**Pocket multi-tool with pliers**

Campers, cyclists and site workers need one pocket tool for repairs away from a toolbox. It must grip and cut wire, cut rope and food, saw small branches, file and saw metal, cut paper and cloth, pierce leather, chisel, scrape and strip wire. It must also open cans and 26 mm crown caps, and turn the common screws listed below.

Users often want only one small tool, so all of these except the pliers must open while the pliers stay put away. Every opened tool must lock, and the thumb must be able to release it. The product lives in a pocket, with sweat, rain and grit, and is rinsed and oiled now and then.

The maker is a pocket-cutlery works. It has no file-cutting machine, and assembly is bench work with simple fixtures.

| Need | Target or limit |
|---|---|
| Yearly volume | 150,000 |
| Closed size, over everything | at most 115 × 42 × 21 mm |
| Mass | at most 250 g |
| Hand squeeze on the pliers | 300 N |
| Plier opening at the tips | at least 18 mm |
| Knife cutting edge | at least 50 mm |
| Locked knife, moment toward closing | 5 N m |
| Slotted screws, ISO 2380 tips | 0.4 × 2, 0.5 × 3 and 1.2 × 6.5 mm |
| Cross-recess screws, ISO 8764 | PH1 and PH2 |
| Factory cost | at most €24 |

# The design

### Ten tools in a 21 mm pocket

The jobs sort into ten tools besides the pliers: knife, wood saw, file with a metal-saw edge, scissors, awl, chisel, can opener, cap lifter, small driver and cross driver. The can opener also ends in the 3 mm driver tip and the cap lifter in the 6.5 mm one, which saves two more blades.

One stack of ten does not fit. The tools are 2 to 3 mm thick and add up to 23 mm, over the limit before any wall is added. I split them into two stacks of five, one in each plier handle. Each stack is 11.5 mm of tools and four 0.36 mm washers in a 13 mm channel, which leaves 0.06 mm of side play.

The channels open outward. If they opened inward, the user would have to unfold the pliers to reach a screwdriver, which the brief rules out.

### Why the pliers fold

Pliers with a 40 mm nose and a further 13 mm back to the handle joints leave 62 mm for rigid handles in a 115 mm tool. A knife with 50 mm of edge, about 14 mm of root and a 6 mm tang needs 70 mm. So the jaws fold back between the handles, into long openings in both channel floors, and each handle turns 175° on its own rivet.

The rivets in a handle are 92 mm apart. The long blades lie in the outer layers, where they pass beside the lanyard lug. They could reach 74.8 mm from their rivet before meeting the wings of the plier stop; the saw, the longest, reaches 74.5 mm. The short tools take the middle layers and end before the lug.

### Holding ten tools, locking any of them

Each tool needs a spring that holds it shut and steadies it halfway. Five separate springs per handle would mean five parts to fix and align. For cost I use one hardened 1.5 mm plate, slit into five leaves and riveted once to the floor. A tang's 6 mm rim bends its leaf 3.8° from free. Folded, the leaf's tip presses on a 42° ramp and keeps the tool in.

A spring alone cannot lock the knife: even 42 N at a 6 mm radius is only 0.25 N m. A separate liner lock for each tool would add five liners. At 1 mm each, the 15.4 mm handle with its 3 mm of rivet heads becomes 23.4 mm thick, again over the limit.

One bar across each handle serves all five tools. It slides in slots in both walls, and its 8° wedge nose enters a notch in the open tang. It tightens 1.1 mm short of the slot's end, which leaves travel for wear. The user pulls it back 1.5 mm by ribbed pads on either side.

At 5 N m the notch pushes the bar with 5,000 / 4.5 ≈ 1.1 kN. The knife lies next to a wall, so the bending moment is 1,110 × 1.86 × 12.34 / 14.2 ≈ 1,790 N mm. Over the 2.5 mm³ of the wedged section that is about 720 MPa, which calls for a hardened bar. The same moment on the middle tool, its load spread over 3 mm, takes the bar to about 1,400 MPa, with almost nothing in hand.

### The squeeze path

I take the 300 N squeeze 80 mm out from the handle's joint. Unfolded, a shoulder on the jaw's tang meets the end of a leaf in the handle, 6.7 mm from the joint: 300 × 80 / 6.7 ≈ 3.6 kN. The leaf's narrowest section is 5.4 × 1.5 mm, so it carries about 440 MPa in compression.

The leaf belongs to a folded 1.5 mm part whose two cheeks sit on the joint rivet and bear on the floor. It also rubs the tang, so the handle stays where it is put, and drops 0.25 mm behind a crest to snap the handle shut.

The joint rivet sees 3,600 / (2 × 12.25) ≈ 147 MPa of shear. Bending governs: with the load even over the 7.4 mm tang, it is 1,800 × 3.85 / 6.05 ≈ 1,150 MPa. I therefore use 420 wire with a hardened 3.95 mm shank and soft heads.

The jaw pivot is worst loaded when wire lies at the inner end of the cutter, 7.7 mm away: 300 × 93 / 7.7 + 300 ≈ 3.9 kN. On a 5.9 mm pin that is 143 MPa of shear, which cold-drawn 304 carries without hardening.

### Scissors in a 2.5 mm layer

The fixed blade is 1.3 mm thick, and a 1.2 mm guard makes its tang up to the full layer. The thumb lever fills the layer and steps down to the second blade. A flat spring, blanked from 0.8 mm hard strip, reopens it. Both ends of the lever's travel stop on the fixed blade, so a hard thumb does not load the spring further.

### How 150,000 a year shapes the parts

Pocket use calls for stainless steel throughout. Grade 420 serves for blades, handles, jaws and lock parts; 301 for the coil and scissor springs, washers and guard; 304 for spacers, the jaw pivot and the small rivets.

- **Handles:** pressed from 1.2 mm sheet, in two draws with an anneal. Milling them from bar would cost more and waste most of the metal. The rivet holes are pierced after forming, so that they line up.
- **Flat tools:** blanked, hardened, then ground to thickness and to their edges. All share one tang form.
- **File:** with no file-cutting machine, its teeth are milled before hardening at 0.65 mm pitch.
- **Jaws:** one investment casting used twice, with grinding stock on the joint faces.
- **Cross driver, scissor lever and pads:** metal injection moulded, as their steps and flutes would need many cuts.
- **Leaf plates, keepers and plier stops:** progressive dies, with generous bends.

Nothing is bought finished. Strip, shim and wire come in stock sizes.

### Putting it together

The jaws are lapped and pivoted, and the scissors built up, as two subassemblies. In each handle the leaf plate and keeper are riveted to the floor, then the coil spring, lock bar and pads go in. The five tools and their washers are stacked while a fixture presses the tangs against their leaves. The rivet goes through and its second head is formed to a set height, which fixes the side play. Last come the plier stops, jaws and spacers, and the two joint rivets. Every tool is then tried.

### Check against the brief

- **Closed size:** met, about 104 × 38 × 19 mm over stops, cap lifter and pads, within 115 × 42 × 21 mm.
- **Mass:** met. An estimate piece by piece gives about 222 g, under 250 g.
- **300 N squeeze:** missed for now. The throat of the stop's cheeks is estimated at 1,340 MPa, close to yield, and the jaws have sharp inside corners where nose and neck meet the hub, in the lap and at the tang's shoulder. If either gives way the hand can be hurt, so before release the cheeks must be made stronger and the jaws' corners rounded, with the edges that turn in them bevelled to clear. Thicker sheet would strengthen the cheeks, but it also stiffens the leaf, which must still bend over the tang and spring back, and it takes room from the spacers. Still to be worked out are a leaf and tang that suit such sheet, and how large the jaws' rounds can be before they cost the shoulder its bearing or the cutter its inner end. The model has neither change yet. Samples of jaws, stops and joint rivets must then be proof-loaded.
- **Plier opening:** met, 2 × 40 × sin 16° = 22 mm, over 18 mm.
- **Knife edge:** met, about 60 mm, over 50 mm.
- **5 N m on the locked knife:** to be tested. The bar has margin by the sum above. The strip of wall over each slot, only 1.8 mm deep, must still be worked out in bending, and deepened if it falls short; notch, slots and rivet then need a proof load.
- **Slotted tips:** 0.4 × 2, 0.5 × 2.9 and 1.2 × 6.4 mm as drawn; fit to be tested with gauges.
- **PH1 and PH2, crown caps and cans:** to be tested, as are the cutting edges, saw, file, awl, and the chisel with its scraper and wire stripper.
- **Sweat, rain and grit:** to be tested with salt water and grit, as hardened 420 can pit under sweat left in the joints.
- **All ten open with the pliers folded, and lock:** the layout allows it; nail access and thumb release are to be tested. Folded a full 180°, the cross driver would lie lower than both neighbours, with its nick 1.8 mm below the can opener's back. It therefore rests 3.5° short of that, on an 8.2 mm post, which brings the middle of the nick 0.4 mm above the can opener. The ramp on its tang is cut for this angle, so that the leaf still keeps it in.
- **Cost:** not costed; parts, tooling and labour must be added up against €24 before release. The shared tang, single leaf plate, pressed handles and repeated jaw serve it.
- **Volume:** served by dies and moulds for the repeated forms. Milling the file is the slow step; its machine hours are still to be worked out.

Two more weak spots stay open. The folded saw and file rest on a narrow prong that a very strong grip on their backs could bend; the keeper must be calculated for this, and stiffened if it yields. The scissor spring is weak near full opening, where blade friction must stay low; its force there must be compared with that friction, and the cam reshaped if it is too small.

design.py (build123d, millimetres) builds the pieces and their assembly, and ends with product, the parts list, where each made piece names the folder of its shop programs. Its other words: bodies: what moves as one, the first standing still; joins: how the copies of a body hold; joints: a tree, each at 0 in the pose drawn; flexible: thin and springy; stops: copies that meet at the end of a range; followers: pushed along until they touch; springs: their two ends; order: each copy with the way it comes from, and how far; show: about six seconds of the product at work; set: formed after fitting; limbs: a latch, tab or flap that bends as part of its piece; yearly: how many are made in a year; spec: the ratings, loads, sizes and flows of such a product. Part 1 of 2:

FILE: design.py
from math import asin, atan, copysign, cos, degrees, dist, hypot, radians, sin, sqrt, tan

from build123d import *

# All is drawn for the right handle; the left one is the same, turned over. Outlines are corners (x, y, radius).

# Handle
WALL, INSIDE, CORNER_R = 1.2, 13, 0.6
OUTSIDE = INSIDE + 2 * WALL
EYE, PIVOT = (8.3, 0), (10.1, 92)  # the tang rivet and the implement rivet
CROWN_R, CROWN_Y, CROWN_GAP = 120, 45.5, 0.02  # the floors meet at their crowns
LEAN, SPLAY = 4, 2.5  # the floor falls away toward the implements and toward the tangs
CROWN_X = CROWN_R + CROWN_GAP
HEAD_D, HEAD_H = 4.7, 1.5
BORE, SHANK, SLIP = 4, 3.95, 4.1  # the rivets are hardened between the walls, and ground
LOCK = Location((*PIVOT, 0), (0, 0, 90 - LEAN))  # x toward the handle's tip, y toward its floor
FLOOR = CROWN_R - WALL - (CROWN_X - PIVOT[0]) * cos(radians(LEAN)) - (PIVOT[1] - CROWN_Y) * sin(radians(LEAN))
FLOOR_END, WALL_EDGE = -22, 6.1
SIDE = [(-1, -3.4), (6, -5.2, 10), (14.6, -5.2, 5.6), (12.5, 45, 230), (16.6, 97.6, 5.9), (4.6, 98.4, 5.9), (3.5, 88), (-1, 88)]


def floor_x(y, depth):
    """Where the straight runs of the floor lie, at a depth under its outer face."""
    a = radians(LEAN if y > CROWN_Y else -SPLAY)
    return CROWN_X - (CROWN_R - depth - (y - CROWN_Y) * sin(a)) / cos(a)


def polar(start, length, angle):
    return start[0] + length * cos(radians(angle)), start[1] + length * sin(radians(angle))


def both_sides(half, other=None):
    """An outline from its half on one side of the x axis, and the other half if that differs."""
    return half + [(c[0], -c[1], *c[2:]) for c in (other or half)[::-1]]


# Tangs and backsprings
TANG_R, TANG_FLAT, SHOULDER, BACK = 6, 5.5, 2.43, 6.7
LAYERS, WASHER_T, WASHER_D = (2.5, 2, 3, 2, 2), 0.36, 8  # the implements are ground to thickness, and shims of 0.014 inch fill the channel
PLAY, FILM = 0.03, (INSIDE - sum(LAYERS) - 4 * WASHER_T) / 10  # the stack's ten faces share one running play, set by the height to which the rivet is closed
LAYER_Z = [INSIDE / 2 - FILM - sum(LAYERS[:i]) - t / 2 - i * (WASHER_T + 2 * FILM) for i, t in enumerate(LAYERS)]
WASHER_Z = [z - t / 2 - FILM - WASHER_T / 2 for z, t in zip(LAYER_Z, LAYERS[:-1])]
COMB_T, COMB_W, COMB_END, COMB_R, SLIT, SLIT_END = 1.5, 12.8, -37.5, 6, 0.15, -27  # the walls keep the comb in line, and the slits end well behind the floor's edge
LEAF_ROOT, LEAF_L, LEAF_Y, LEAF_LOAD = -21, 23, FLOOR - COMB_T, 3.8  # a tang's rim bends its leaf LEAF_LOAD degrees from free
ON_RIM = degrees(asin(TANG_R / hypot(LEAF_ROOT, LEAF_Y)) - atan(LEAF_Y / -LEAF_ROOT))
ON_RAMP, RAMP, RAMP_FOOT = 2.5, 42, 0.16  # closed, the leaf's tip presses on a ramp and holds the implement in
COMB_TAPER = 7  # the outer leaves widen gradually from the floor's edge
COMB = both_sides([(COMB_END, INSIDE / 2 - CORNER_R), (FLOOR_END + 0.2, INSIDE / 2 - CORNER_R, 10), (LEAF_ROOT + COMB_TAPER, COMB_W / 2, 10), (LEAF_ROOT + LEAF_L, COMB_W / 2)])
SLITS_Z = [z - copysign(0.02, z) for z in WASHER_Z]  # under the washers, a little in favour of the narrow outer leaves
LEAVES = list(zip([z + SLIT / 2 for z in SLITS_Z] + [-COMB_W / 2], [COMB_W / 2] + [z - SLIT / 2 for z in SLITS_Z]))
STUD_X, STUD_D, STUD_HOLE, STUD_HEAD_D, STUD_HEAD_H, STUD_SINK = -33.5, 3.5, 3.6, 5.5, 1, 5  # the rivet through floor, comb and keeper

# Lock
BAR_T, BAR_W, BAR_Y, WEDGE, WEDGE_L = 2, 4.5, 3.3, 8, 2.6  # its nose is a self-locking wedge
BAR_LOW, BAR_HIGH, WEDGE_RISE = BAR_Y - BAR_T / 2, BAR_Y + BAR_T / 2, WEDGE_L * tan(radians(WEDGE))
WEDGE_FACE = ([(BAR_W / 2, -OUTSIDE), (BAR_W / 2, OUTSIDE)], BAR_T / 2 - WEDGE_RISE, WEDGE)
BAR_X = -sqrt(TANG_R**2 - (BAR_LOW + WEDGE_RISE) ** 2)  # the bar rides on the rims of half-open implements
SLOT_FRONT, STROKE, TAKE_UP = -3.2, 2.6, 1.1  # the wedge is tight TAKE_UP short of the slot's end, and follows play and wear
SLOT_REAR, SLOT_LOW, SLOT_HIGH = SLOT_FRONT - STROKE - BAR_W, BAR_LOW - 0.13, BAR_HIGH + 0.02
SLOT = [(SLOT_FRONT, SLOT_LOW + WEDGE_RISE), (SLOT_FRONT, SLOT_HIGH), (SLOT_REAR, SLOT_HIGH), (SLOT_REAR, SLOT_LOW), (SLOT_FRONT - WEDGE_L, SLOT_LOW)]  # as wide as the whole bar
PULLED, LOCKED, HOME = SLOT_FRONT - STROKE - BAR_X, SLOT_FRONT - TAKE_UP - BAR_X, SLOT_FRONT - BAR_X
FLANK = (SLOT_FRONT - TAKE_UP, BAR_LOW + WEDGE_RISE)
NOTCH_END = polar(FLANK, TAKE_UP + 0.3, WEDGE)
NOTCH = [(*NOTCH_END, 0.3), (NOTCH_END[0], BAR_HIGH + 0.2, 0.3), (-7, BAR_HIGH + 0.2), polar(FLANK, -2, WEDGE)]
PAD_W, PAD_H, PAD_GAP, RIBS, RIB_PITCH, RIB_H = 4.8, 1.8, 0.1, 5, 1.8, 0.4
PAD_L, PAD_AT = RIBS * RIB_PITCH, (-9.4, 4.3)
DOVETAIL, DOVETAIL_PLAY = [(1.1, PAD_GAP), (1.5, 0.95), (-1.5, 0.95), (-1.1, PAD_GAP)], 0.05  # on each end of the bar
STAKE_W, STAKE_T, STAKE_Z = 2, 0.35, 0.6
RAIL_L, RAIL_W, RAIL_TOP, RAIL_GAP, RAIL_LIP = 16.5, 1.8, 0.9, 0.2, 0.6

# Keeper: two prongs on which the closed implements rest, and a finger for the lock spring
KEEPER_T, KEEPER_W, KEEPER_R, PRONG_ANGLE, PRONG_END = 1, 9.4, 1.5, 2, SLOT_REAR - 0.3
JOG_X, JOG_ANGLE, SEAT, SEAT_W, FINGER_W = -19.9, 25, -17.6, 2.8, 1.5
COIL_D, COIL_WIRE, COIL_Y, COIL_L, COIL_FREE, COIL_TURNS = 3, 0.5, 2.95, BAR_X - BAR_W - SEAT, 11.6, 10.5
JOG_RISE, REST = LEAF_Y - KEEPER_T / 2 - COIL_Y, (LEAF_ROOT, LEAF_Y - KEEPER_T)
PRONGS = ([(-13, KEEPER_W / 2, 0.5), (-13, 6, 0.5), (PRONG_END, 6, 0.5), (PRONG_END, 2, 0.5), (-17, 2.7, 2)],
          [(-19, KEEPER_W / 2, 0.5), (-19, 6, 0.5), (PRONG_END, 6, 0.5), (PRONG_END, 4.3, 0.5), (-16.5, 4.3, 0.5), (-16.5, 2.7, 0.5)])  # the second lets the awl's hook pass
FINGER = [(-22.4, 2.7, 0.6), (-22.4, SEAT_W / 2, 0.6), (SEAT, SEAT_W / 2), (SEAT, FINGER_W / 2), (PRONG_END, FINGER_W / 2, 0.5)]
KEEPER = both_sides(*[[(COMB_END, KEEPER_W / 2, 1), *prong, *FINGER] for prong in PRONGS])
KEEPER_WINDOW = both_sides([(-30.4, 2.2, 0.6), (-24, 2.2, 0.6)])  # the cap lifter's hook rests on the comb's root
COMB_GRIP = WALL + COMB_T + KEEPER_T

# What a closed tang leaves free: the leaf down to the ramp, the bar in all of its travel, and what the implement rests on
LEAF_TIP = polar(polar((LEAF_ROOT, FLOOR - COMB_T / 2), LEAF_L, ON_RAMP), COMB_T / 2, ON_RAMP - 90)
FOOT, EAR = polar(LEAF_TIP, -RAMP_FOOT, RAMP), SLOT_FRONT + 0.1
RELIEF = [polar(LEAF_TIP, 3, RAMP), FOOT, (EAR, FOOT[1] + (EAR - FOOT[0]) * tan(radians(ON_RAMP)), 0.6), (EAR, BAR_LOW - 0.4, 0.5), (SLOT_REAR - 0.2, BAR_LOW - 0.4, 0.5)]
ON_KEEPER = [*RELIEF, (*polar(REST, SLOT_REAR - 0.2 - REST[0], PRONG_ANGLE), 0.5), REST, (FLOOR_END, LEAF_Y), (STUD_X, LEAF_Y), (STUD_X, 8)]
ON_LEAF = [*RELIEF, polar((LEAF_ROOT, LEAF_Y), SLOT_REAR - 0.2 - LEAF_ROOT, ON_RAMP), (LEAF_ROOT, LEAF_Y), (LEAF_ROOT, 8)]
MID = OUTSIDE / 2 + PAD_H

# Pliers
JAW_T, JAW_Y, JAW_L, TIP_T, TAPER_FROM = 7.4, 13, 40, 3, 15
HUB_R, HUB_PLAY, LAP, JAW_BORE, JAW_PIN, JAW_HEAD = 7.5, 0.2, 0.02, 6, 5.9, 8
GAPE, UNFOLD, EYE_R, EYE_SHIFT = 32, 175, 5.95, (-0.05, 0)  # the tang's eccentric rim rubs most firmly at the end, and keeps the handle open
CUTTER_END, CUTTER_LAP, CUTTER_ANGLE, CUTTER_RELIEF = 13, 0.3, 60, 3.6
CUTTER_EDGE = [(CUTTER_LAP, HUB_R), (CUTTER_LAP, CUTTER_END)]
HEEL = list(Vector(HUB_R + 1.3, 0).rotate(Axis.Z, -GAPE / 2))[:2]  # wide open, each nose's heel meets the other's neck
NECK = [(0, 0), (0.5, -HUB_R), (0.5, -JAW_Y), (EYE[0], -JAW_Y), (13, -9.5), tuple(HEEL)]
NOSE = [(0, 0), (0, JAW_L), (-2, JAW_L), (-5.6, 21, 40), (-8.8, 9, 14), (-HEEL[0], -HEEL[1])]
NOSE_ROUND, TEETH_Y, TEETH_PITCH, TEETH, TEETH_DEPTH = 0.9, 32, 1.2, 12, 0.3
PIPE_GRIP = [(1, 19), *[(-1.3 * sin(radians(15 * i)) - 0.6 * (i % 2), 14.2 + 0.8 * i) for i in range(13)]]  # an oval with six teeth
NEST_PLAY = 0.35
NEST = both_sides([(-8, JAW_T / 2 + NEST_PLAY), (JAW_Y + TAPER_FROM, JAW_T / 2 + NEST_PLAY, 20), (JAW_Y + JAW_L + 1.2, TIP_T / 2 + NEST_PLAY, 1.3)])
SPACER_T, SPACER_D = 1.2, 11.5

# Plier spring and stop, about the tang rivet
STOP_T, STOP_R, STOP_W, STOP_X, STOP_CHAMFER, STOP_LOAD = 1.5, 2.25, 12.9, 6, 0.5, 0.5  # folded, the leaf is bent STOP_LOAD degrees from free
STOP_LEAF_W, STOP_TIP, STOP_ROOT, WING, WING_R = STOP_W - 2 * (STOP_R + STOP_T), -0.9, 8.4, (10.6, 17.2), 2
STOP_TIP_W, EAR_X, EAR_TOP, EAR_END = 7.2, 7.4, 3.5, -6  # the cheeks' ears are lanced from the sides of the leaf's wide tip
LUG_W, LUG_ROOT, LUG_END, LUG_ANGLE = 6.2, 21.5, 29.5, 9
DETENT, DETENT_RAMP, DETENT_FOOT = 0.25, 35, 0.25  # past a crest on the tang, the leaf's tip drops down a ramp and snaps the handle shut
CREST_R, CREST_ANGLE, CREST_ROUND = 6, -12, 2
STOP_ANGLE, CLICK = degrees(atan(DETENT / (STOP_ROOT - STOP_TIP))), (CREST_R - DETENT, STOP_TIP)
CLICK_FOOT = polar(CLICK, -DETENT_FOOT, DETENT_RAMP - 90)
CLICK_NOTCH = [polar(CLICK, 3, DETENT_RAMP - 90), CLICK_FOOT, (CLICK_FOOT[0], 3), (CREST_R + 1, 3)]
LANYARD_Y, LANYARD_L, LANYARD_W = 22.6, 9.4, 2.2
STOP_PLAN = both_sides([(STOP_TIP, STOP_TIP_W / 2), (EAR_TOP, STOP_TIP_W / 2), (STOP_ROOT - 0.4, STOP_LEAF_W / 2), (WING[0], STOP_LEAF_W / 2, WING_R), (WING[0], 7), (WING[1], 7), (WING[1], STOP_LEAF_W / 2, 0.9),
                        (WING[1] + 1.5, STOP_LEAF_W / 2, 2), (LUG_ROOT - 1, LUG_W / 2, 2), (LUG_END, LUG_W / 2, 2)])
BITE = 0.04  # the rivet draws the cheeks tight on the floor's springy ledges
CHEEK_EDGE = [(floor_x(y, WALL) - EYE[0] - BITE, y) for y in (WING[1], -4.4)]
CHEEK_BEVELS = [([(floor_x(y, WALL) - EYE[0] - BITE, y) for y in (18.5, -7)], s * (STOP_W / 2 - STOP_CHAMFER), s * 45) for s in (1, -1)]  # clear of the channel's corners
THROAT, THROAT_R, GUSSET_X, GUSSET_SLOPE, CHEEK_X = 1.8, 4, 5.6, 35, STOP_X - STOP_R  # a gusset leads each wing's edge down into the throat of its cheek
GUSSET_FOOT, THROAT_TOP = [(x, WING[0] - (GUSSET_X - x) * tan(radians(GUSSET_SLOPE))) for x in (CHEEK_X, THROAT)]
GUSSET = [GUSSET_FOOT, (GUSSET_X, WING[0] + 0.01, WING_R), (EAR_X, WING[0] + 0.01), (CHEEK_X, WING[1])]
CHEEK = [(CHEEK_X, WING[1]), *CHEEK_EDGE, (-2, EAR_END, 8), (EAR_X, EAR_END, STOP_TIP - EAR_END), (EAR_X, EAR_TOP), (EAR_X - 0.6, EAR_TOP + 1, 1),
         (THROAT, EAR_TOP + 1, 1.3), (*THROAT_TOP, THROAT_R), GUSSET_FOOT]

# Implements: x from the rivet to the tip, y toward the back. FAN: degrees from fully open, layer by layer
FAN = {"left": {"Knife": 128, "Chisel": 94, "Bottle opener": 51.5, "Awl": 0, "Saw": 156},
       "right": {"Scissor blade": 133, "Small driver": 0, "Cross driver": 100.5, "Can opener": 60.5, "File": 159}}
THICK = {name: t for fan in FAN.values() for name, t in zip(fan, LAYERS)} | {"Scissor blade": 1.3, "Scissor lever": 1.3, "Spring guard": 1.2}
SWING = {name: 180 for name in THICK} | {"Chisel": 177, "Awl": 179, "Can opener": 178, "Cross driver": 176.5, "Small driver": 175.5}  # closed, a nail reaches the inner nicks
KICK = [(12.7, -4.7, 0.6), (9.8, -4.7), (9.8, -3)]  # rests on the keeper
CROSS_EDGE = [(50, 0.7), (12, 0.4, 4)]
OUTLINES = {
    "Knife": [(14, 6, 30), (66.8, 5.9, 21), (73, 0), (64, -4.6, 40), (13.5, -4.6), *KICK],
    "Chisel": [(9, 7.2, 30), (28, 6.7, 150), (37.2, 5.7, 15), (46.6, 3.5), (46.1, -3.3), (30.2, -3.1, 4), (27.4, -4.8, 2), (17, -5.2, 10), (10.6, -5.4, 1.4), (9.8, -2.6, 1)],
    "Bottle opener": [(7, 8.2, 10), (30, 9.1, 150), (42.5, 8.5, 22), (51, 5.2), (50.4, -1.2), (44, -2, 8), (35, 2.6, 8), (28.6, 1.4, 4.5), (27, -4.2, 1.3), (29.7, -4.4, 0.5),
                      (28.4, -6.5, 1.6), (24.6, -6.2, 2), (23.9, -2.1, 1), (21.4, -2.3, 1), (21.2, -4.4, 0.8), (18.8, -4.4, 1.2), (17.9, -0.1, 2.5), (6.3, -1.2, 1)],
    "Awl": [(26, 6.9, 80), (40, 4.1, 30), (48.6, 1.8, 0.3), (41, 0.8, 30), (17.4, 0.6, 0.6), (17.2, -5.9, 4), (11.3, -5.9, 1.2), (11.5, -3.9, 0.4), (14.1, -3.8, 1.9), (14, 0.8, 2.4), (6.4, -0.2, 1)],
    "Saw": [(12, 6, 20), (51, 5.4, 200), (74.5, 5.8, 1), (74.3, 0.1, 2), (71.2, -0.1), (70.8, -1.1), (15.8, -4), (15.4, -3.1), (13.2, -3.1, 0.5), *KICK],
    "Small driver": [(26, 6.8, 100), (44.6, 3.6), (44.6, 1.6), (38, 1.1, 30), (13.4, 1.5, 3), (13.6, -5.7, 1.1), (11.2, -5.7, 1.1), (9.8, -1, 1.5), (6.3, -1, 1)],
    "Cross driver": [(7, 7.6, 10), (19, 7.6, 60), (45, 5.1, 10), (50, 4.9), *CROSS_EDGE, (6.3, -1.9, 1)],
    "Can opener": [(19, 7.7, 80), (34, 6.4, 40), (41.4, 4.3), (41, 1.4), (38.8, 0.4, 1), (34.2, -3.9, 11), (28.1, -5, 0.3), (29.9, 1.5, 1.5), (21, 2.7, 15), (16, 2.1, 2), (16, -3.3, 2),
                   (21, -3.6, 1), (22, -2.4, 0.3), (22.3, -5.3, 1.6), (13, -5.6, 3), (10.5, -2.6, 1)],
    "File": [(12, 7, 30), (28, 6.2, 100), (73.7, 6.1, 1), (73.6, 0.5, 1.2), (70.8, 0.4, 0.6), (70, -0.9), (13.2, -2.9, 0.5), *KICK],
    "Scissor blade": [(38, 6.5, 50), (50, 7.1, 7), (52.9, 2.8), (61, 3.1, 60), (68.8, 2.4), (65.5, 0.2, 8), (52, -2.8, 50), (39.8, -3.4, 2.5), (37.8, 1.8, 2), (20, 0.2, 60), (6.4, -0.3, 1)],
    "Spring guard": [(11.7, 6.6, 1.5), (11.7, 1.2, 0.5), (8.6, 1.2, 1), (6.4, -0.3, 1)],
}
# Ground bevels: the edge (metal on its left), its height, and the angle (negative: the underside)
KNIFE_EDGE = [(13.5, -4.6), (64, -4.6, 40), (77.5, 2.3)]
BEVELS = {
    "Knife": [(KNIFE_EDGE, s * z, s * angle) for z, angle in ((0.2, 5.5), (0.01, 18)) for s in (1, -1)],
    "Chisel": [([(46, -4.7), (46.8, 6.2)], -0.95, 26)],
    "Bottle opener": [([(50.2, -4), (51.5, 10)], s * 0.6, s * 4.5) for s in (1, -1)],  # ISO 2380 tip, 1.2 x 6.5
    "Awl": [([(22, 0.6), (49, 0.8)], -0.9, 24)],
    "Saw": [([(76, 6.4), (9.7, 6.4)], s * 0.4, s * 4) for s in (1, -1)],  # thinner at the back, to run free in its kerf
    "Small driver": [([(44.6, 0), (44.6, 7)], s * 0.2, s * 9) for s in (1, -1)],  # ISO 2380 tip, 0.4 x 2
    "Can opener": [([(40.9, 0.4), (41.7, 6.8)], s * 0.25, s * 9) for s in (1, -1)] + [([(27, -5.2), (34.2, -3.9, 11), (37.9, -0.4)], 0.55, -35)],  # ISO 2380 tip, 0.5 x 3
    "Scissor blade": [([(70, 2.3), (61, 3.1, 60), (52.9, 2.8)], -0.55, 55)],
    "Scissor lever": [([(52, 1.4), (61, 1.2, 60), (70, 2.2)], 0.55, -55)],
}
NICKS = {  # from, to, and the face that has it
    "Knife": ((49, 4.7), (62.6, 4.1), -1), "Bottle opener": ((33, 7.7), (43.2, 6), -1), "Awl": ((20.7, 5.7), (36.6, 4), -1),
    "Small driver": ((21, 5.3), (35.5, 4.3), 1), "File": ((49.8, 4.8), (61, 5), 1),
    "Chisel": ((18, 5.6), (30, 5.4), 1), "Can opener": ((20, 6), (31, 5.3), -1), "Cross driver": ((33.5, 4.9), (43.4, 4.3), -1),
    "Saw": ((48, 4.2), (62, 4.3), 1), "Scissor lever": ((54, 5.5), (63, 4.6), -1),
}
NICK_DEPTH = {name: 0.7 for name in NICKS} | {"Saw": 0.95, "File": 0.95, "Scissor lever": 0.55}

# Teeth, notches and tips
SAW_FIRST, SAW_PITCH, SAW_GULLETS, SAW_SLOPE, FLEAM = (15.8, -3.65), 2.2, 26, 3, 20  # the gullets slant left and right in turn, and leave a row of points on each face
SAW_PLACES = [Location(SAW_FIRST, SAW_SLOPE) * Pos(i * SAW_PITCH, 0) * Rot(0, FLEAM if i % 2 else -FLEAM, 0) for i in range(SAW_GULLETS)]
GULLET = [(-1.7, -0.7), (0, 2.7, 0.5), (1.7, -0.7)]
SCRAPER, STRIPPER, SCRAPER_BEVEL = [(15.5, -6.5), (22.2, -2.7, 7), (29, -6)], [(11.9, -7), (14.1, -3.8, 0.4), (16.6, -7)], (-0.9, 50)
FILE_FIRST, FILE_PITCH, FILE_CUTS, FILE_ANGLE, FILE_RELIEF = (10, 1), 0.65, 100, 68, 20
FILE_CREST, FILE_TAPER, FILE_CUT_L = 0.88, 1, 14  # the crests fall toward the back, so that the metal saw runs free
FILE_STEP = FILE_PITCH * sin(radians(FILE_ANGLE))
FILE_FACES = {side: Pos(*FILE_FIRST, side * FILE_CREST) * Rot(90 - side * (90 + FILE_TAPER), 0, 0) * Rot(0, 0, FILE_ANGLE - 90) for side in (1, -1)}  # x across the teeth, z outward
OVERCUT_FIRST, OVERCUT_PITCH, OVERCUTS, OVERCUT_ANGLE, OVERCUT_DEPTH = 19, 0.9, 68, 139, 0.12  # the second cut, across the teeth of the upper face
OVERCUT_FACE = Pos(OVERCUT_FIRST, FILE_FIRST[1], FILE_CREST - OVERCUT_DEPTH) * Rot(-FILE_TAPER, 0, 0)
HACK_FIRST, HACK_PITCH, HACK_TEETH, HACK_SLOPE, HACK_RELIEF, HACK_WEDGE = (14, -2.8), 0.8, 70, 2, 30, 60
HACK_FACE = Location(HACK_FIRST, HACK_SLOPE) * Rot(90, 0, 0)
BEAK, BEAK_DEPTH = [(27, -7), (27.4, 4.4, 1.6), (39.2, 0.5), (39.2, -7)], 0.4
CROSS_TIP, CROSS_POINT, CROSS_CONE = (50, 2.8), 1.3, 26.5  # ISO 8764: the point and flutes of PH1 at the slope of PH2, so that it seats in both
FLUTE = both_sides([(0.1, 0.26), (3.1, 3.37)]) + [(0, 0)]  # 138 degrees at the bottom, 92 between the wings

FLUTE_ROOT, FLUTE_SLOPE, FLUTE_L, FLUTE_END = 0.5, 5.75, 3.4, (-7, 2.6)
FLUTE_RUN = [(x, FLUTE_ROOT - x * tan(radians(FLUTE_SLOPE))) for x in (1, -FLUTE_L)] + [FLUTE_END]
POST_D, POST_H = 3, 8.21  # the closed cross driver rests on the post of the stop rivet

# Scissors
SNIP_AT, SNIP, SNIP_T = (47.3, 2.1), 21, THICK["Scissor blade"]
PIN_HOLE, PIN_D, PIN_HEAD_D = 2.1, 2, 3.1

LEVER = [(69, 2.1), (65.6, 5.2, 8), (58, 6.8, 30), (46.5, 7), (41.4, 6.6, 2.5), (38.4, 2.4, 4), (35.4, -0.2, 4), (14, -1.8, 20), (10.4, -2.2, 0.8), (10.4, -4.5, 1.2), (13, -4.6, 3),
         (17, -3.6, 10), (38, -2.7, 30), (48, -2.9, 5), (52, 1.4), (61, 1.2, 60)]  # drawn shut: its tail clears the spring's loop and, folded in, meets the keeper
LEVER_T, STEP_AT, STEP_SLANT = LAYERS[0], (37.1, -1.5), 15  # the thumb bar fills its layer, and steps down to the blade at 45 degrees
BUTT_AT, BUTT_D, BUTT_T = (12, -1.6), 3, 0.8  # the shut stop: it reaches over the loop to the fixed blade's edge
PEG_R, PEG_D, PEG_H, TRACK_W, TRACK_DEPTH = 6.8, 2, 0.5, 2.5, 0.6  # the open stop: a peg on the lever, in a blind track of the fixed blade
TRACK = CenterArc(SNIP_AT, PEG_R, 180, SNIP - degrees((TRACK_W - PEG_D) / 2 / PEG_R))
GROUND_FROM = SNIP_AT[0] - PEG_R + TRACK_W / 2  # the lever's inner face is ground ahead of its peg
SET_FROM, SET = 53.5, 0.6  # from here the fixed blade is set so many degrees across the moving one
SPRING_W, SPRING_T, LOOP_AT, LOOP_R = 1.6, 0.8, (11.3, 0.6), 1.6  # blanked flat from hard strip
HOOK_END, ARM_R, ARM_Y, ARM_END, ARM_LOAD = (6.2, 4.6), 2, 3.6, 44.6, 1  # the open lever bends the arm ARM_LOAD degrees from free
LEG_X, ARM_X, GROOVE_W = LOOP_AT[0] - LOOP_R, LOOP_AT[0] + LOOP_R, SPRING_W - 0.02
LEG = [HOOK_END, (LEG_X, HOOK_END[1], LOOP_R), (LEG_X, LOOP_AT[1])]  # shut tight in a groove between guard and blade
ARM_L, WAIST_L, WAIST_W, ARM_TIP_W = ARM_END - ARM_X - 0.5, 6, 1.2, 1  # the arm is slimmer than the loop, and takes most of the bending
ARM_TIP = polar((ARM_X, ARM_Y), ARM_L, -ARM_LOAD)
CAM_X, CAM_R, CAM_FLANK, POCKET_DEPTH = 41.3, 1, 35, SPRING_T + 0.1  # the arm's tip presses on a cam in a pocket of the lever, which the fixed blade covers
CAM_PEAK = (CAM_X, ARM_Y - SPRING_W / 2 - CAM_R + CAM_R / cos(radians(CAM_FLANK)))
POCKET = [polar(CAM_PEAK, -5, CAM_FLANK), (*CAM_PEAK, CAM_R), (ARM_END, CAM_PEAK[1] - (ARM_END - CAM_X) * tan(radians(CAM_FLANK)), 1.1), (ARM_END, 8), (STEP_AT[0], 8)]  # drawn open
POCKET_PLACE = Location((*SNIP_AT, SNIP_T / 2 - POCKET_DEPTH), (0, 0, -SNIP)) * Pos(SNIP_AT).inverse()
TACKS, TACK_HOLE, TACK_D, TACK_HEAD_D = [(4.6, 0), (3.2, 3.4)], 1.6, 1.5, 2.2  # flush rivets through blade and guard


def path(corners, close=False):
    """A line through corners, each rounded by its radius."""
    radii = [c[2] if len(c) > 2 else 0 for c in (corners if close else corners[1:-1])]
    with BuildLine() as line:
        if any(radii):
            FilletPolyline([c[:2] for c in corners], radius=radii, close=close)
        else:
            Polyline(corners, close=close)
    return line.wire()


def outline(corners):
    face = Face(path(corners, close=True))
    return face if face.normal_at().Z > 0 else -face


def band(corners, thickness):
    """The section of bent sheet about its middle line."""
    middle = path(corners)
    with BuildSketch() as section:
        trace(middle.edges(), thickness)
    return section.sketch


def turned(corners):
    """A rivet: half its section, mirrored and revolved."""
    with BuildPart() as rivet:
        with BuildSketch(Plane.XZ):
            add(outline(corners))
            mirror(about=Plane.XZ)
        revolve()
    return rivet.part


def flush_rivet(shank, head, length):
    z, rim = length / 2, (head - shank) / 10
    return turned([(0, 0), (shank / 2, 0), (shank / 2, z - (head - shank) / 2), (head / 2 - rim, z - rim), (head / 2 - rim, z), (0, z)])


def channel(depth):
    """The solid that the handle's outer (depth 0) or inner face encloses."""
    r, end = CROWN_R - depth, floor_x(PIVOT[1] + FLOOR_END + 1, depth)
    with BuildPart() as solid:
        with BuildSketch():
            with BuildLine():
                crown = CenterArc((CROWN_X, CROWN_Y), r, 180 - LEAN, LEAN + SPLAY)
                Polyline(crown @ 1, (floor_x(-10, depth), -10), (20, -10), (20, 103), (end, 103), (end, PIVOT[1] + FLOOR_END + 1), crown @ 0)
            make_face()
        extrude(amount=OUTSIDE / 2 - depth, both=True)
        fillet([e for e in solid.edges() if e.center().X < 5 and abs(e.center().Z) > 1], CORNER_R + WALL - depth)
    return solid.part


def make_handle():
    with BuildPart() as handle:
        add(channel(0))
        add(channel(WALL), mode=Mode.SUBTRACT)
        extrude(outline(SIDE), OUTSIDE, both=True, mode=Mode.INTERSECT)
        with BuildSketch(Plane.YZ):  # the jaws nest in the floor
            add(outline(NEST))
        extrude(amount=6, mode=Mode.SUBTRACT)
        with BuildSketch(Plane(LOCK)):
            with Locations((FLOOR_END, WALL_EDGE)):  # the backsprings take the floor's place
                Rectangle(32, 5, align=Align.MIN)
            add(outline(SLOT))
        extrude(amount=OUTSIDE, both=True, mode=Mode.SUBTRACT)
        with Locations(LOCK * Pos(FLOOR_END, 0)):
            Box(32, 8, INSIDE, align=(Align.MIN, Align.MIN, Align.CENTER), mode=Mode.SUBTRACT)
        with Locations(EYE, PIVOT):
            Hole(BORE / 2)
        with Locations(LOCK * Location((STUD_X, FLOOR + WALL, 0), (-90, 0, 0))):
            CounterSinkHole(STUD_HOLE / 2, STUD_SINK / 2, counter_sink_angle=90)
    return handle.part


def make_rivet():
    with BuildPart() as rivet:
        with BuildSketch(Plane.XZ):
            with BuildLine():
                top, rim = (0, OUTSIDE / 2 + HEAD_H), (HEAD_D / 2, OUTSIDE / 2 + 0.3)
                Polyline(top, (0, 0), (SHANK / 2, 0), (SHANK / 2, OUTSIDE / 2), (HEAD_D / 2, OUTSIDE / 2), rim)
                TangentArc(top, rim, tangent=(1, 0))
            make_face()
            mirror(about=Plane.XZ)
        revolve()
    return rivet.part


def ring(diameter, thickness):
    with BuildPart() as disc:
        Cylinder(diameter / 2, thickness)
        Hole(SLIP / 2)
    return disc.part


def make_washer():
    return ring(WASHER_D, WASHER_T)


def make_spacer():
    with BuildPart() as spacer:
        add(ring(SPACER_D, SPACER_T))
        split(bisect_by=Plane.YZ.offset(floor_x(-4, WALL) - EYE[0]))  # a flat for the floor
    return spacer.part


def make_comb():
    """Five backsprings on one root."""
    y = FLOOR - COMB_T / 2
    with BuildPart() as comb:
        extrude(band([(COMB_END, y), (SLIT_END, y)], COMB_T), COMB_W / 2, both=True)
        for low, high in LEAVES:
            with BuildSketch(Plane.XY.offset(low)):
                add(band([(SLIT_END, y), (LEAF_ROOT, y, COMB_R + COMB_T / 2), polar((LEAF_ROOT, y), LEAF_L, ON_RIM)], COMB_T))
            extrude(amount=high - low)
        with BuildSketch(Plane.XZ):
            add(outline(COMB))
            with Locations((STUD_X, 0)):
                Circle(STUD_HOLE / 2, mode=Mode.SUBTRACT)
        extrude(amount=-2 * FLOOR, mode=Mode.INTERSECT)
    return comb.part


def make_keeper():
    """Clamps the comb's root, stops the closed implements and carries the lock spring"""
    y, r = LEAF_Y - KEEPER_T / 2, KEEPER_R + KEEPER_T / 2
    with BuildPart() as keeper:
        extrude(band([(COMB_END, y), (LEAF_ROOT, y, COMB_R), polar((LEAF_ROOT, y), 12, PRONG_ANGLE)], KEEPER_T), INSIDE / 2, both=True)
        Box(-2 * COMB_END, INSIDE, COIL_D + 0.4, mode=Mode.SUBTRACT)
        jog = [(JOG_X, y, r), (JOG_X + JOG_RISE / tan(radians(JOG_ANGLE)), COIL_Y, r)]
        extrude(band([(COMB_END, y), *jog, (PRONG_END, COIL_Y)], KEEPER_T), COIL_D / 2 + 0.2, both=True)
        with BuildSketch(Plane.XZ):
            add(outline(KEEPER))
            add(outline(KEEPER_WINDOW), mode=Mode.SUBTRACT)
            with Locations((STUD_X, 0)):
                Circle(STUD_HOLE / 2, mode=Mode.SUBTRACT)
        extrude(amount=-FLOOR, mode=Mode.INTERSECT)
    return keeper.part


def make_comb_rivet():
    """Its head lies on the keeper, and its tail is set flush in the floor"""
    z, sink = COMB_GRIP / 2, (STUD_SINK - STUD_D) / 2
    with BuildPart() as rivet:
        with BuildSketch(Plane.XZ):
            add(outline([(0, -z), (STUD_SINK / 2 - 0.15, -z), (STUD_SINK / 2 - 0.15, 0.15 - z), (STUD_D / 2, sink - z), (STUD_D / 2, z),
                         (STUD_HEAD_D / 2, z), (STUD_HEAD_D / 2, z + STUD_HEAD_H, 0.4), (0, z + STUD_HEAD_H)]))
        revolve()
    return rivet.part


def make_stop_rivet():
    """A comb rivet with a post, on which the closed cross driver rests"""
    with BuildPart() as rivet:
        add(make_comb_rivet())
        with Locations((0, 0, COMB_GRIP / 2)):
            Cylinder(POST_D / 2, POST_H, align=(Align.CENTER, Align.CENTER, Align.MIN))
        fillet(rivet.edges().sort_by(Axis.Z)[-1], 0.5)
    return rivet.part


def make_lock_bar():
    with BuildPart() as bar:
        with BuildSketch():
            add(Pos(0, OUTSIDE / 2) * outline(DOVETAIL))
            mirror(about=Plane.XZ)
            Rectangle(BAR_W, OUTSIDE + 2 * PAD_GAP)
        extrude(amount=BAR_T / 2, both=True)
        add(bevel(*WEDGE_FACE, BAR_T), mode=Mode.SUBTRACT)
    return bar.part


def make_pad(staked=True):
    """It slides sideways onto the bar's dovetail, and a lug is staked down behind it."""
    with BuildPart() as pad:
        with BuildSketch(Plane.XZ.offset(-PAD_AT[1])):
            with Locations((PAD_AT[0], PAD_H - RIB_PITCH / 2)), GridLocations(RIB_PITCH, 0, RIBS, 1):
                Circle(RIB_PITCH / 2 - 0.01)
            with Locations((PAD_AT[0], PAD_GAP)):
                Rectangle(PAD_L, PAD_H - RIB_H - PAD_GAP, align=(Align.CENTER, Align.MIN))
                Rectangle(PAD_L, PAD_H, align=(Align.CENTER, Align.MAX), mode=Mode.SUBTRACT)
        extrude(amount=PAD_W / 2, both=True)
        with BuildPart(mode=Mode.INTERSECT) as crown:
            with Locations(PAD_AT):
                Box(PAD_L, PAD_W, 2 * PAD_H)
            fillet(crown.edges(), 0.7)
        with BuildPart() as rail:  # runs along the wall's edge and keeps the bar square
            with Locations((PAD_AT[0] + PAD_L / 2, WALL_EDGE + RAIL_GAP, PAD_GAP - WALL)):
                Box(RAIL_L, RAIL_W, WALL + RAIL_TOP - PAD_GAP, align=(Align.MAX, Align.MIN, Align.MIN))
            fillet(rail.edges().filter_by_position(Axis.Z, -WALL / 2, RAIL_TOP + 1), 0.45)
        with Locations((PAD_AT[0], WALL_EDGE - RAIL_LIP, PAD_GAP)):  # a lip on the wall's face keeps it from cocking under one thumb
            Box(RAIL_L - PAD_L / 2 - 0.5, RAIL_LIP + RAIL_W / 2, RAIL_LIP, align=(Align.MAX, Align.MIN, Align.MIN))
        with BuildSketch(Plane.XZ.offset(-BAR_HIGH)):
            add(Pos(BAR_X - BAR_W / 2, 0) * outline(DOVETAIL))
            offset(amount=DOVETAIL_PLAY, kind=Kind.INTERSECTION)
        extrude(amount=PAD_W, mode=Mode.SUBTRACT)
        if staked:
            with Locations((BAR_X - BAR_W / 2, BAR_LOW, STAKE_Z)):
                Box(STAKE_W, STAKE_T, PAD_H - RIB_H - STAKE_Z, align=(Align.CENTER, Align.MAX, Align.MIN))
    return pad.part


def make_mirrored_pad(staked=True):
    return make_pad(staked).mirror(Plane.XZ)


def make_lock_spring():
    with BuildPart() as coil:
        with BuildSketch():
            Circle(COIL_D / 2)
            Circle(COIL_D / 2 - COIL_WIRE, mode=Mode.SUBTRACT)
        extrude(amount=COIL_L)
    return coil.part


def make_jaw(stock=0):
    """Nose, half-lapped hub and cam tang; the casting has stock on its faces, in the lap and in the bores"""
    eye, face = (EYE[0], -JAW_Y), JAW_T / 2 + stock
    with BuildPart() as jaw:
        with BuildSketch():
            add(outline(NECK))
            with Locations(Location(eye, -UNFOLD) * Pos(EYE_R - 1, STOP_TIP - PLAY)):  # the shoulder that takes the squeeze
                Rectangle(4, 3, align=Align.MIN, mode=Mode.SUBTRACT)
            with Locations(eye):
                with Locations(EYE_SHIFT):
                    Circle(EYE_R)
                with Locations(polar((0, 0), CREST_R - CREST_ROUND, CREST_ANGLE)):
                    Circle(CREST_ROUND)
                add(outline(CLICK_NOTCH), mode=Mode.SUBTRACT)
            add(outline(NOSE))
            Circle(HUB_R)
            with Locations((0, TEETH_Y)), GridLocations(0, TEETH_PITCH, 1, TEETH):
                RegularPolygon(TEETH_DEPTH, 4, mode=Mode.SUBTRACT)
            add(outline(PIPE_GRIP), mode=Mode.SUBTRACT)
        extrude(amount=face, both=True)
        with BuildSketch(Plane.YZ):
            add(outline([(-JAW_L, 0), (-JAW_L, face), (TAPER_FROM - stock * (JAW_L + 1 - TAPER_FROM) / (JAW_T - TIP_T) * 2, face, 30), (JAW_L + 1, TIP_T / 2), (JAW_L + 1, 0)]))
            mirror(about=Plane.XZ)
        extrude(amount=20, both=True, mode=Mode.INTERSECT)
        back = [e for e in jaw.edges() if e.center().X < -3 and e.center().Y > 3 and abs(e.center().Z) > 1]
        fillet(back, NOSE_ROUND + stock / 2)
        with BuildSketch(Plane.XZ):  # wire cutter
            Polygon((-2.5, stock - LAP), (-2.5, -2), (CUTTER_LAP, -2), (CUTTER_LAP, stock - LAP), align=None)
        extrude(amount=0.2 - CUTTER_END)
        add(bevel(CUTTER_EDGE, -0.1 - stock, -CUTTER_ANGLE, 2 * face), mode=Mode.SUBTRACT)
        with BuildSketch(Plane.XY.offset(stock - LAP)):
            Circle(HUB_R + HUB_PLAY)
            with Locations((0, CUTTER_END / 2)):
                SlotOverall(CUTTER_END, CUTTER_RELIEF, rotation=90)
        extrude(amount=JAW_T, mode=Mode.SUBTRACT)
        with Locations(Location((0, 0, -JAW_T / 2), (180, 0, 0))):
            CounterSinkHole(JAW_BORE / 2 - stock, JAW_HEAD / 2, counter_sink_angle=90)
        with Locations(eye):
            Hole(BORE / 2 - stock)
    return jaw.part


def make_jaw_pivot():
    return flush_rivet(JAW_PIN, JAW_HEAD, JAW_T)


def make_plier_spring():
    """A leaf that rubs the tang and stops it, on two cheeks that bear on the handle's floor."""
    x, r = STOP_X + STOP_T / 2, STOP_R + STOP_T / 2
    tip, lug = (x - (STOP_ROOT - STOP_TIP) * tan(radians(STOP_ANGLE)), STOP_TIP), (x - (LUG_END - LUG_ROOT) * tan(radians(LUG_ANGLE)), LUG_END)
    with BuildPart() as spring:
        extrude(band([tip, (x, STOP_ROOT, r), (x, LUG_ROOT, r), lug], STOP_T), STOP_TIP_W / 2, both=True)
        with Locations((0, WING[0] - WING_R)):
            Box(2 * x + STOP_T, WING[1] - WING[0] + WING_R + 1, STOP_W, align=(Align.CENTER, Align.MIN, Align.CENTER), mode=Mode.SUBTRACT)
        with BuildSketch(Plane.XZ.offset(WING_R - WING[0])):  # the wings, rounded into leaf and cheeks
            add(band(both_sides([(STOP_X - STOP_R - 0.01, (STOP_W - STOP_T) / 2), (x, (STOP_W - STOP_T) / 2, r)]), STOP_T))
        extrude(amount=WING[0] - WING[1] - WING_R - 1)
        with BuildPart(mode=Mode.INTERSECT):
            with BuildSketch(Plane.YZ):
                add(outline(STOP_PLAN))
                with Locations((LANYARD_Y, 0)):
                    SlotOverall(LANYARD_L, LANYARD_W, mode=Mode.SUBTRACT)
            extrude(amount=10)
            extrude(outline(GUSSET), STOP_W, both=True)
        with BuildPart():
            with BuildSketch(Plane.XY.offset(STOP_W / 2)):
                add(outline(CHEEK))
                Circle(BORE / 2, mode=Mode.SUBTRACT)
            extrude(amount=-STOP_T)
            add(bevel(*CHEEK_BEVELS[0], STOP_W), mode=Mode.SUBTRACT)
            mirror(about=Plane.XY)
    return spring.part


def profile(name):
    """An implement's outline on the common tang: cam rim, flat and shoulder for the open stop, lock notch, and ramp for the closed one."""
    opened, closed = Rot(0, 0, -LEAN), Rot(0, 0, SWING[name] - LEAN)
    with BuildSketch() as shape:
        Circle(TANG_R)
        with Locations(opened * Pos(0, TANG_FLAT + 1)):
            Rectangle(TANG_R, 2, mode=Mode.SUBTRACT)
        add(outline([(SHOULDER, 0), (SHOULDER, BACK), *OUTLINES[name], (TANG_R - 1, -3)]))
        add(opened * outline(NOTCH), mode=Mode.SUBTRACT)
        add(closed * outline(ON_LEAF if name == "Awl" else ON_KEEPER), mode=Mode.SUBTRACT)
        Circle(BORE / 2, mode=Mode.SUBTRACT)
    return shape.sketch

def bevel(edge, z, angle, thickness):
    """What the wheel takes off along an edge."""
    line, face = path(edge), copysign(thickness / 2 + 0.05, angle)
    slope, start, way = tan(radians(angle)), Vector(edge[0]), Vector(edge[1][:2]) - Vector(edge[0])
    with BuildPart() as wedge:
        with BuildSketch(Plane(start, x_dir=Vector(0, 0, 1).cross(way), z_dir=way)):
            add(outline([(-0.02, z - 0.02 * slope), ((face - z) / slope, face), (-0.3, face), (-0.3, z - 0.02 * slope)]))
        sweep(path=line)
    return wedge.part

def gullet(corners, z, angle, thickness):
    """A blanked notch, ground open toward one face from the height z."""
    face = copysign(thickness / 2, angle)
    with BuildPart() as notch:
        with BuildSketch(Plane.XY.offset(z)):
            add(outline(corners))
        with BuildSketch(Plane.XY.offset(face)):
            add(outline(corners))
            offset(amount=(face - z) / tan(radians(angle)), kind=Kind.INTERSECTION)
        loft(ruled=True)
        extrude(Pos(0, 0, z) * outline(corners), -face - z)
    return notch.part


def nick_radius(name):
    return dist(*NICKS[name][:2]) ** 2 / 8 / NICK_DEPTH[name] + NICK_DEPTH[name] / 2


def nick(name):
    """The nail nick: a vee that dips into the face along an arc."""
    (a, b), side, r = map(Vector, NICKS[name][:2]), NICKS[name][2], nick_radius(name)
    with BuildPart() as wheel:
        with BuildSketch(Plane.YZ):
            Polygon((0, r), (-1, r - 1), (1, r - 1), align=None)
        revolve(axis=Axis.Y)
    return Plane((a + b) / 2, x_dir=b - a, z_dir=(0, 0, side)).offset(THICK[name] / 2 + r - NICK_DEPTH[name]) * wheel.part


def implement(name):
    """Blanked, nicked and ground."""
    with BuildPart() as tool:
        extrude(profile(name), THICK[name] / 2, both=True)
        for edge in BEVELS.get(name, []):
            add(bevel(*edge, THICK[name]), mode=Mode.SUBTRACT)
        if name in NICKS:
            add(nick(name), mode=Mode.SUBTRACT)
    return tool.part


def make_knife():
    return implement("Knife")


def make_bottle_opener():
    return implement("Bottle opener")


def make_awl():
    return implement("Awl")


def make_small_driver():
    return implement("Small driver")


def make_chisel():
    with BuildPart() as chisel:
        add(implement("Chisel"))
        for notch in (SCRAPER, STRIPPER):
            add(gullet(notch, *SCRAPER_BEVEL, THICK["Chisel"]), mode=Mode.SUBTRACT)
    return chisel.part


def make_saw():
    with BuildPart() as saw:
        add(implement("Saw"))
        wheel = extrude(outline(GULLET), THICK["Saw"], both=True, mode=Mode.PRIVATE)
        for row in (SAW_PLACES[::2], SAW_PLACES[1::2]):
            with Locations(row):
                add(wheel, mode=Mode.SUBTRACT)
    return saw.part


def gullet_root(pitch, relief, wedge):
    """Where a tooth's face meets the next one's back, from its crest."""
    return polar((pitch, 0), -pitch * sin(radians(relief + wedge)) / sin(radians(wedge)), relief)


def gullets(pitch, count, relief, wedge, width):
    """What is cut away over a row of sharp teeth that face +x; their crests lie in z = 0."""
    x, z = gullet_root(pitch, relief, wedge)
    row = [point for i in range(count) for point in ((i * pitch, 0), (i * pitch + x, z))]
    with BuildPart() as cut:
        with BuildSketch(Plane.XZ):
            add(outline([polar((0, 0), 0.6, relief + wedge), *row[1:], polar((count * pitch, 0), 1.6, relief)]))
        extrude(amount=width / 2, both=True)
    return cut.part


def make_file():
    """Teeth on both faces, and a metal saw along the edge."""
    with BuildPart() as file:
        add(implement("File"))
        add(HACK_FACE * gullets(HACK_PITCH, HACK_TEETH, HACK_RELIEF, HACK_WEDGE, 2 * THICK["File"]), mode=Mode.SUBTRACT)
        with Locations(*FILE_FACES.values()):
            add(gullets(FILE_STEP, FILE_CUTS, FILE_RELIEF, 90, 100), mode=Mode.SUBTRACT)
        with Locations([OVERCUT_FACE * Pos(i * OVERCUT_PITCH, 0) * Rot(0, 0, OVERCUT_ANGLE) * Rot(45, 0, 0) for i in range(OVERCUTS)]):
            Box(2 * FILE_CUT_L, 0.4, 0.4, align=(Align.CENTER, Align.MIN, Align.MIN), mode=Mode.SUBTRACT)
    return file.part


def make_can_opener():
    with BuildPart() as opener:
        add(implement("Can opener"))
        with BuildSketch(Plane.XY.offset(THICK["Can opener"] / 2)):
            add(outline(BEAK))
        extrude(amount=-BEAK_DEPTH, mode=Mode.SUBTRACT)
    return opener.part


def make_cross_driver():
    tip = Plane((*CROSS_TIP, 0), x_dir=(0, 1, 0), z_dir=(1, 0, 0))
    flute = loft([Pos(root, 0, z) * outline(FLUTE) for z, root in FLUTE_RUN], ruled=True)
    with BuildPart() as driver:
        add(implement("Cross driver"))
        with BuildSketch(Plane(tip.origin)):
            Polygon((0, CROSS_POINT / 2), (0, 4), (-5, 4), (-5, CROSS_POINT / 2 + 5 * tan(radians(CROSS_CONE))), align=None)
        revolve(axis=Axis(tip.origin, tip.z_dir), mode=Mode.SUBTRACT)
        with Locations([tip.location * Rot(0, 0, angle) for angle in range(0, 360, 90)]):
            add(flute, mode=Mode.SUBTRACT)
    return driver.part


def make_scissor_blade():
    """Its set point is drawn as it sits, sprung flat against the lever."""
    with BuildPart() as blade:
        add(implement("Scissor blade"))
        with Locations((*SNIP_AT, SNIP_T / 2)):
            CounterSinkHole(PIN_HOLE / 2, PIN_HEAD_D / 2, counter_sink_angle=90)
        with Locations([(*tack, SNIP_T / 2) for tack in TACKS]):
            CounterSinkHole(TACK_HOLE / 2, TACK_HEAD_D / 2, counter_sink_angle=90)
        with BuildSketch(Plane.XY.offset(-SNIP_T / 2)):
            SlotArc(TRACK, TRACK_W)
        extrude(amount=TRACK_DEPTH, mode=Mode.SUBTRACT)
    return blade.part


def make_scissor_lever(stock=0):
    """A thumb bar, stepped down to the moving blade; the moulding has stock on its inner face, and a square edge."""
    with BuildPart() as lever:
        with BuildSketch(Plane.XY.offset(-SNIP_T / 2)):
            add(outline(LEVER))
        extrude(amount=LEVER_T)
        with BuildSketch(Plane(Location((*STEP_AT, SNIP_T / 2), (0, 0, STEP_SLANT)) * Rot(90, 0, 0))):
            Polygon((0, 0), (40, 0), (40, LEVER_T), (-LEVER_T, LEVER_T), align=None)
        extrude(amount=20, both=True, mode=Mode.SUBTRACT)
        if stock:
            extrude(Pos(0, 0, SNIP_T / 2) * outline(LEVER).split(Plane.YZ.offset(GROUND_FROM)), stock)
        else:
            add(bevel(*BEVELS["Scissor lever"][0], SNIP_T), mode=Mode.SUBTRACT)
        extrude(POCKET_PLACE * outline(POCKET), SNIP_T, mode=Mode.SUBTRACT)
        with Locations((SNIP_AT[0] - PEG_R, SNIP_AT[1], SNIP_T / 2)):
            Cylinder(PEG_D / 2, PEG_H, align=(Align.CENTER, Align.CENTER, Align.MIN))
        with Locations((*BUTT_AT, LEVER_T - SNIP_T / 2)):
            Cylinder(BUTT_D / 2, BUTT_T, align=(Align.CENTER, Align.CENTER, Align.MAX))
        add(nick("Scissor lever"), mode=Mode.SUBTRACT)
        with Locations(Location((*SNIP_AT, -SNIP_T / 2), (180, 0, 0))):
            CounterSinkHole(PIN_HOLE / 2, PIN_HEAD_D / 2, counter_sink_angle=90)
    return lever.part


def make_scissor_spring():
    """A hooked leg, a loop, and an arm that presses on the lever's cam. It is drawn free, into the cam."""
    with BuildPart() as spring:
        with BuildSketch():
            with BuildLine():
                add(path(LEG))
                CenterArc(LOOP_AT, LOOP_R, 180, 180)
                FilletPolyline((ARM_X, LOOP_AT[1]), (ARM_X, ARM_Y), ARM_TIP, radius=ARM_R)
            trace(line_width=SPRING_W)
            with Locations(Location((ARM_X, ARM_Y - SPRING_W / 2), -ARM_LOAD)):
                add(outline([(ARM_R, SPRING_W + 0.01), (WAIST_L, WAIST_W, 20), (ARM_L + 1, ARM_TIP_W), (ARM_L + 1, 2 * SPRING_W)]), mode=Mode.SUBTRACT)
        extrude(amount=SPRING_T / 2, both=True)
    return spring.part


def make_spring_guard():
    """Makes up the scissors' tang and holds the spring's leg"""
    with BuildPart() as guard:
        add(implement("Spring guard"))
        with BuildSketch(Plane.XY.offset(THICK["Spring guard"] / 2)):
            add(band(LEG, GROOVE_W))
            with Locations(HOOK_END):
                Circle(GROOVE_W / 2)
        extrude(amount=-SPRING_T, mode=Mode.SUBTRACT)
        Hole(SLIP / 2)
        with Locations([Location((*tack, -THICK["Spring guard"] / 2), (180, 0, 0)) for tack in TACKS]):
            CounterSinkHole(TACK_HOLE / 2, TACK_HEAD_D / 2, counter_sink_angle=90)
    return guard.part


def make_spring_rivet():
    return flush_rivet(TACK_D, TACK_HEAD_D, LAYERS[0])


def make_scissor_rivet():
    z = SNIP_T + PLAY / 2
    return turned([(0, 0), (PIN_D / 2, 0), (PIN_D / 2, z - (PIN_HEAD_D - PIN_D) / 2), (PIN_HEAD_D / 2 - 0.15, z - 0.15), (PIN_D / 2, z, 1), (0, z)])


# Where the pieces lie
HANDS = {"left": Location((0, 0, MID), (0, 180, 0)), "right": Location((0, 0, MID))}
LOCKS = [hand * LOCK for hand in HANDS.values()]
STUD_PLACE = Location((STUD_X, FLOOR + WALL - COMB_GRIP / 2, 0), (90, 0, 0))
PLACE = {name: HANDS[side] * Location((*PIVOT, z), (0, 0, 90 - angle)) for side, fan in FAN.items() for (name, angle), z in zip(fan.items(), LAYER_Z)}
SCISSORS = PLACE["Scissor blade"] * Pos(0, 0, LAYERS[0] / 2 - SNIP_T)
SPRING_PLACE = SCISSORS * Pos(0, 0, -SPRING_T / 2)
SNIP_PLACE = SCISSORS * Pos(*SNIP_AT, -PLAY / 2)
LEVER_PLACE = SNIP_PLACE * Rot(0, 0, SNIP) * Pos(-SNIP_AT[0], -SNIP_AT[1], -(SNIP_T + PLAY) / 2)

if __name__ == "__main__":
    handle, jaw, plier_spring, spacer, rivet, washer = make_handle(), make_jaw(), make_plier_spring(), make_spacer(), make_rivet(), make_washer()
    comb, keeper, lock_bar, lock_spring = make_comb(), make_keeper(), make_lock_bar(), make_lock_spring()
    pad, mirrored_pad, spring_rivet, hands = make_pad(), make_mirrored_pad(), make_spring_rivet(), HANDS.values()
    assembly = Compound(children=[
        *[hand * handle for hand in hands],  # Handle
        *[hand * Pos(0, JAW_Y) * jaw for hand in hands],  # Jaw
        Location((0, JAW_Y, MID), (180, 0, 0)) * make_jaw_pivot(),  # Jaw pivot-1
        *[hand * Pos(EYE) * plier_spring for hand in hands],  # Plier spring
        *[hand * Pos(*EYE, s * ((JAW_T + SPACER_T) / 2 + PLAY)) * spacer for hand in hands for s in (1, -1)],  # Spacer
        *[Pos(s * x, y, MID) * rivet for s in (-1, 1) for x, y in (EYE, PIVOT)],  # Rivet
        *[lock * Pos(0, 0, z) * washer for lock in LOCKS for z in WASHER_Z],  # Washer
        *[lock * comb for lock in LOCKS],  # Comb
        *[lock * keeper for lock in LOCKS],  # Keeper
        LOCKS[0] * STUD_PLACE * make_comb_rivet(),  # Comb rivet-1
        LOCKS[1] * STUD_PLACE * make_stop_rivet(),  # Stop rivet-1
        *[lock * Location((BAR_X - BAR_W / 2, BAR_Y, 0), (90, 0, 0)) * lock_bar for lock in LOCKS],  # Lock bar
        *[lock * Location((SEAT, COIL_Y, 0), (0, 90, 0)) * lock_spring for lock in LOCKS],  # Lock spring
        *[lock * Pos(0, 0, OUTSIDE / 2) * pad for lock in LOCKS],  # Pad
        *[lock * Location((0, 0, -OUTSIDE / 2), (180, 0, 0)) * mirrored_pad for lock in LOCKS],  # Mirrored pad
        PLACE["Knife"] * make_knife(),  # Knife-1
        PLACE["Chisel"] * make_chisel(),  # Chisel-1
        PLACE["Bottle opener"] * make_bottle_opener(),  # Bottle opener-1
        PLACE["Awl"] * make_awl(),  # Awl-1
        PLACE["Saw"] * make_saw(),  # Saw-1
        PLACE["Small driver"] * make_small_driver(),  # Small driver-1
        PLACE["Cross driver"] * make_cross_driver(),  # Cross driver-1
        PLACE["Can opener"] * make_can_opener(),  # Can opener-1
        PLACE["File"] * make_file(),  # File-1
        SCISSORS * Pos(0, 0, SNIP_T / 2) * make_scissor_blade(),  # Scissor blade-1
        SPRING_PLACE * make_scissor_spring(),  # Scissor spring-1
        SCISSORS * Pos(0, 0, -THICK["Spring guard"] / 2) * make_spring_guard(),  # Spring guard-1
        LEVER_PLACE * make_scissor_lever(),  # Scissor lever-1
        SNIP_PLACE * Rot(180, 0, 0) * make_scissor_rivet(),  # Scissor rivet-1
        *[PLACE["Scissor blade"] * Location((*tack, 0), (180, 0, 0)) * spring_rivet for tack in TACKS],  # Spring rivet
    ])

GRADES = {"stainless steel 304": ["Spacer", "Jaw pivot", "Comb rivet", "Stop rivet", "Scissor rivet", "Spring rivet"],
          "stainless steel 420": ["Handle", "Rivet", "Jaw", "Plier spring", "Comb", "Keeper", "Lock bar", "Pad", "Mirrored pad",
                                  "Scissor lever", *PLACE],
          "stainless spring steel 301": ["Washer", "Lock spring", "Scissor spring", "Spring guard"]}
UP, DOWN = [0, 0, 1], [0, 0, -1]
TACK_COPIES = ["Spring rivet-1", "Spring rivet-2"]
bodies = {"left jaw": ["Jaw-1", "Jaw pivot-1"], "right jaw": ["Jaw-2"], "scissor lever": ["Scissor lever-1"]}
joins = [["Jaw pivot-1", "Jaw-1", "stake"], ["Scissor rivet-1", "Scissor blade-1", "stake"], *[[tack, "Scissor blade-1", "stake"] for tack in TACK_COPIES]]
RESTS = {"Bottle opener": ["Bottle opener-1", "Comb-1"], "Cross driver": ["Cross driver-1", "Stop rivet-1"], "Scissor blade": ["Scissor lever-1", "Keeper-2"], "Awl": ["Awl-1", "awl leaf"]}
joints, stops, limbs, followers, springs = [], [], [], [], []
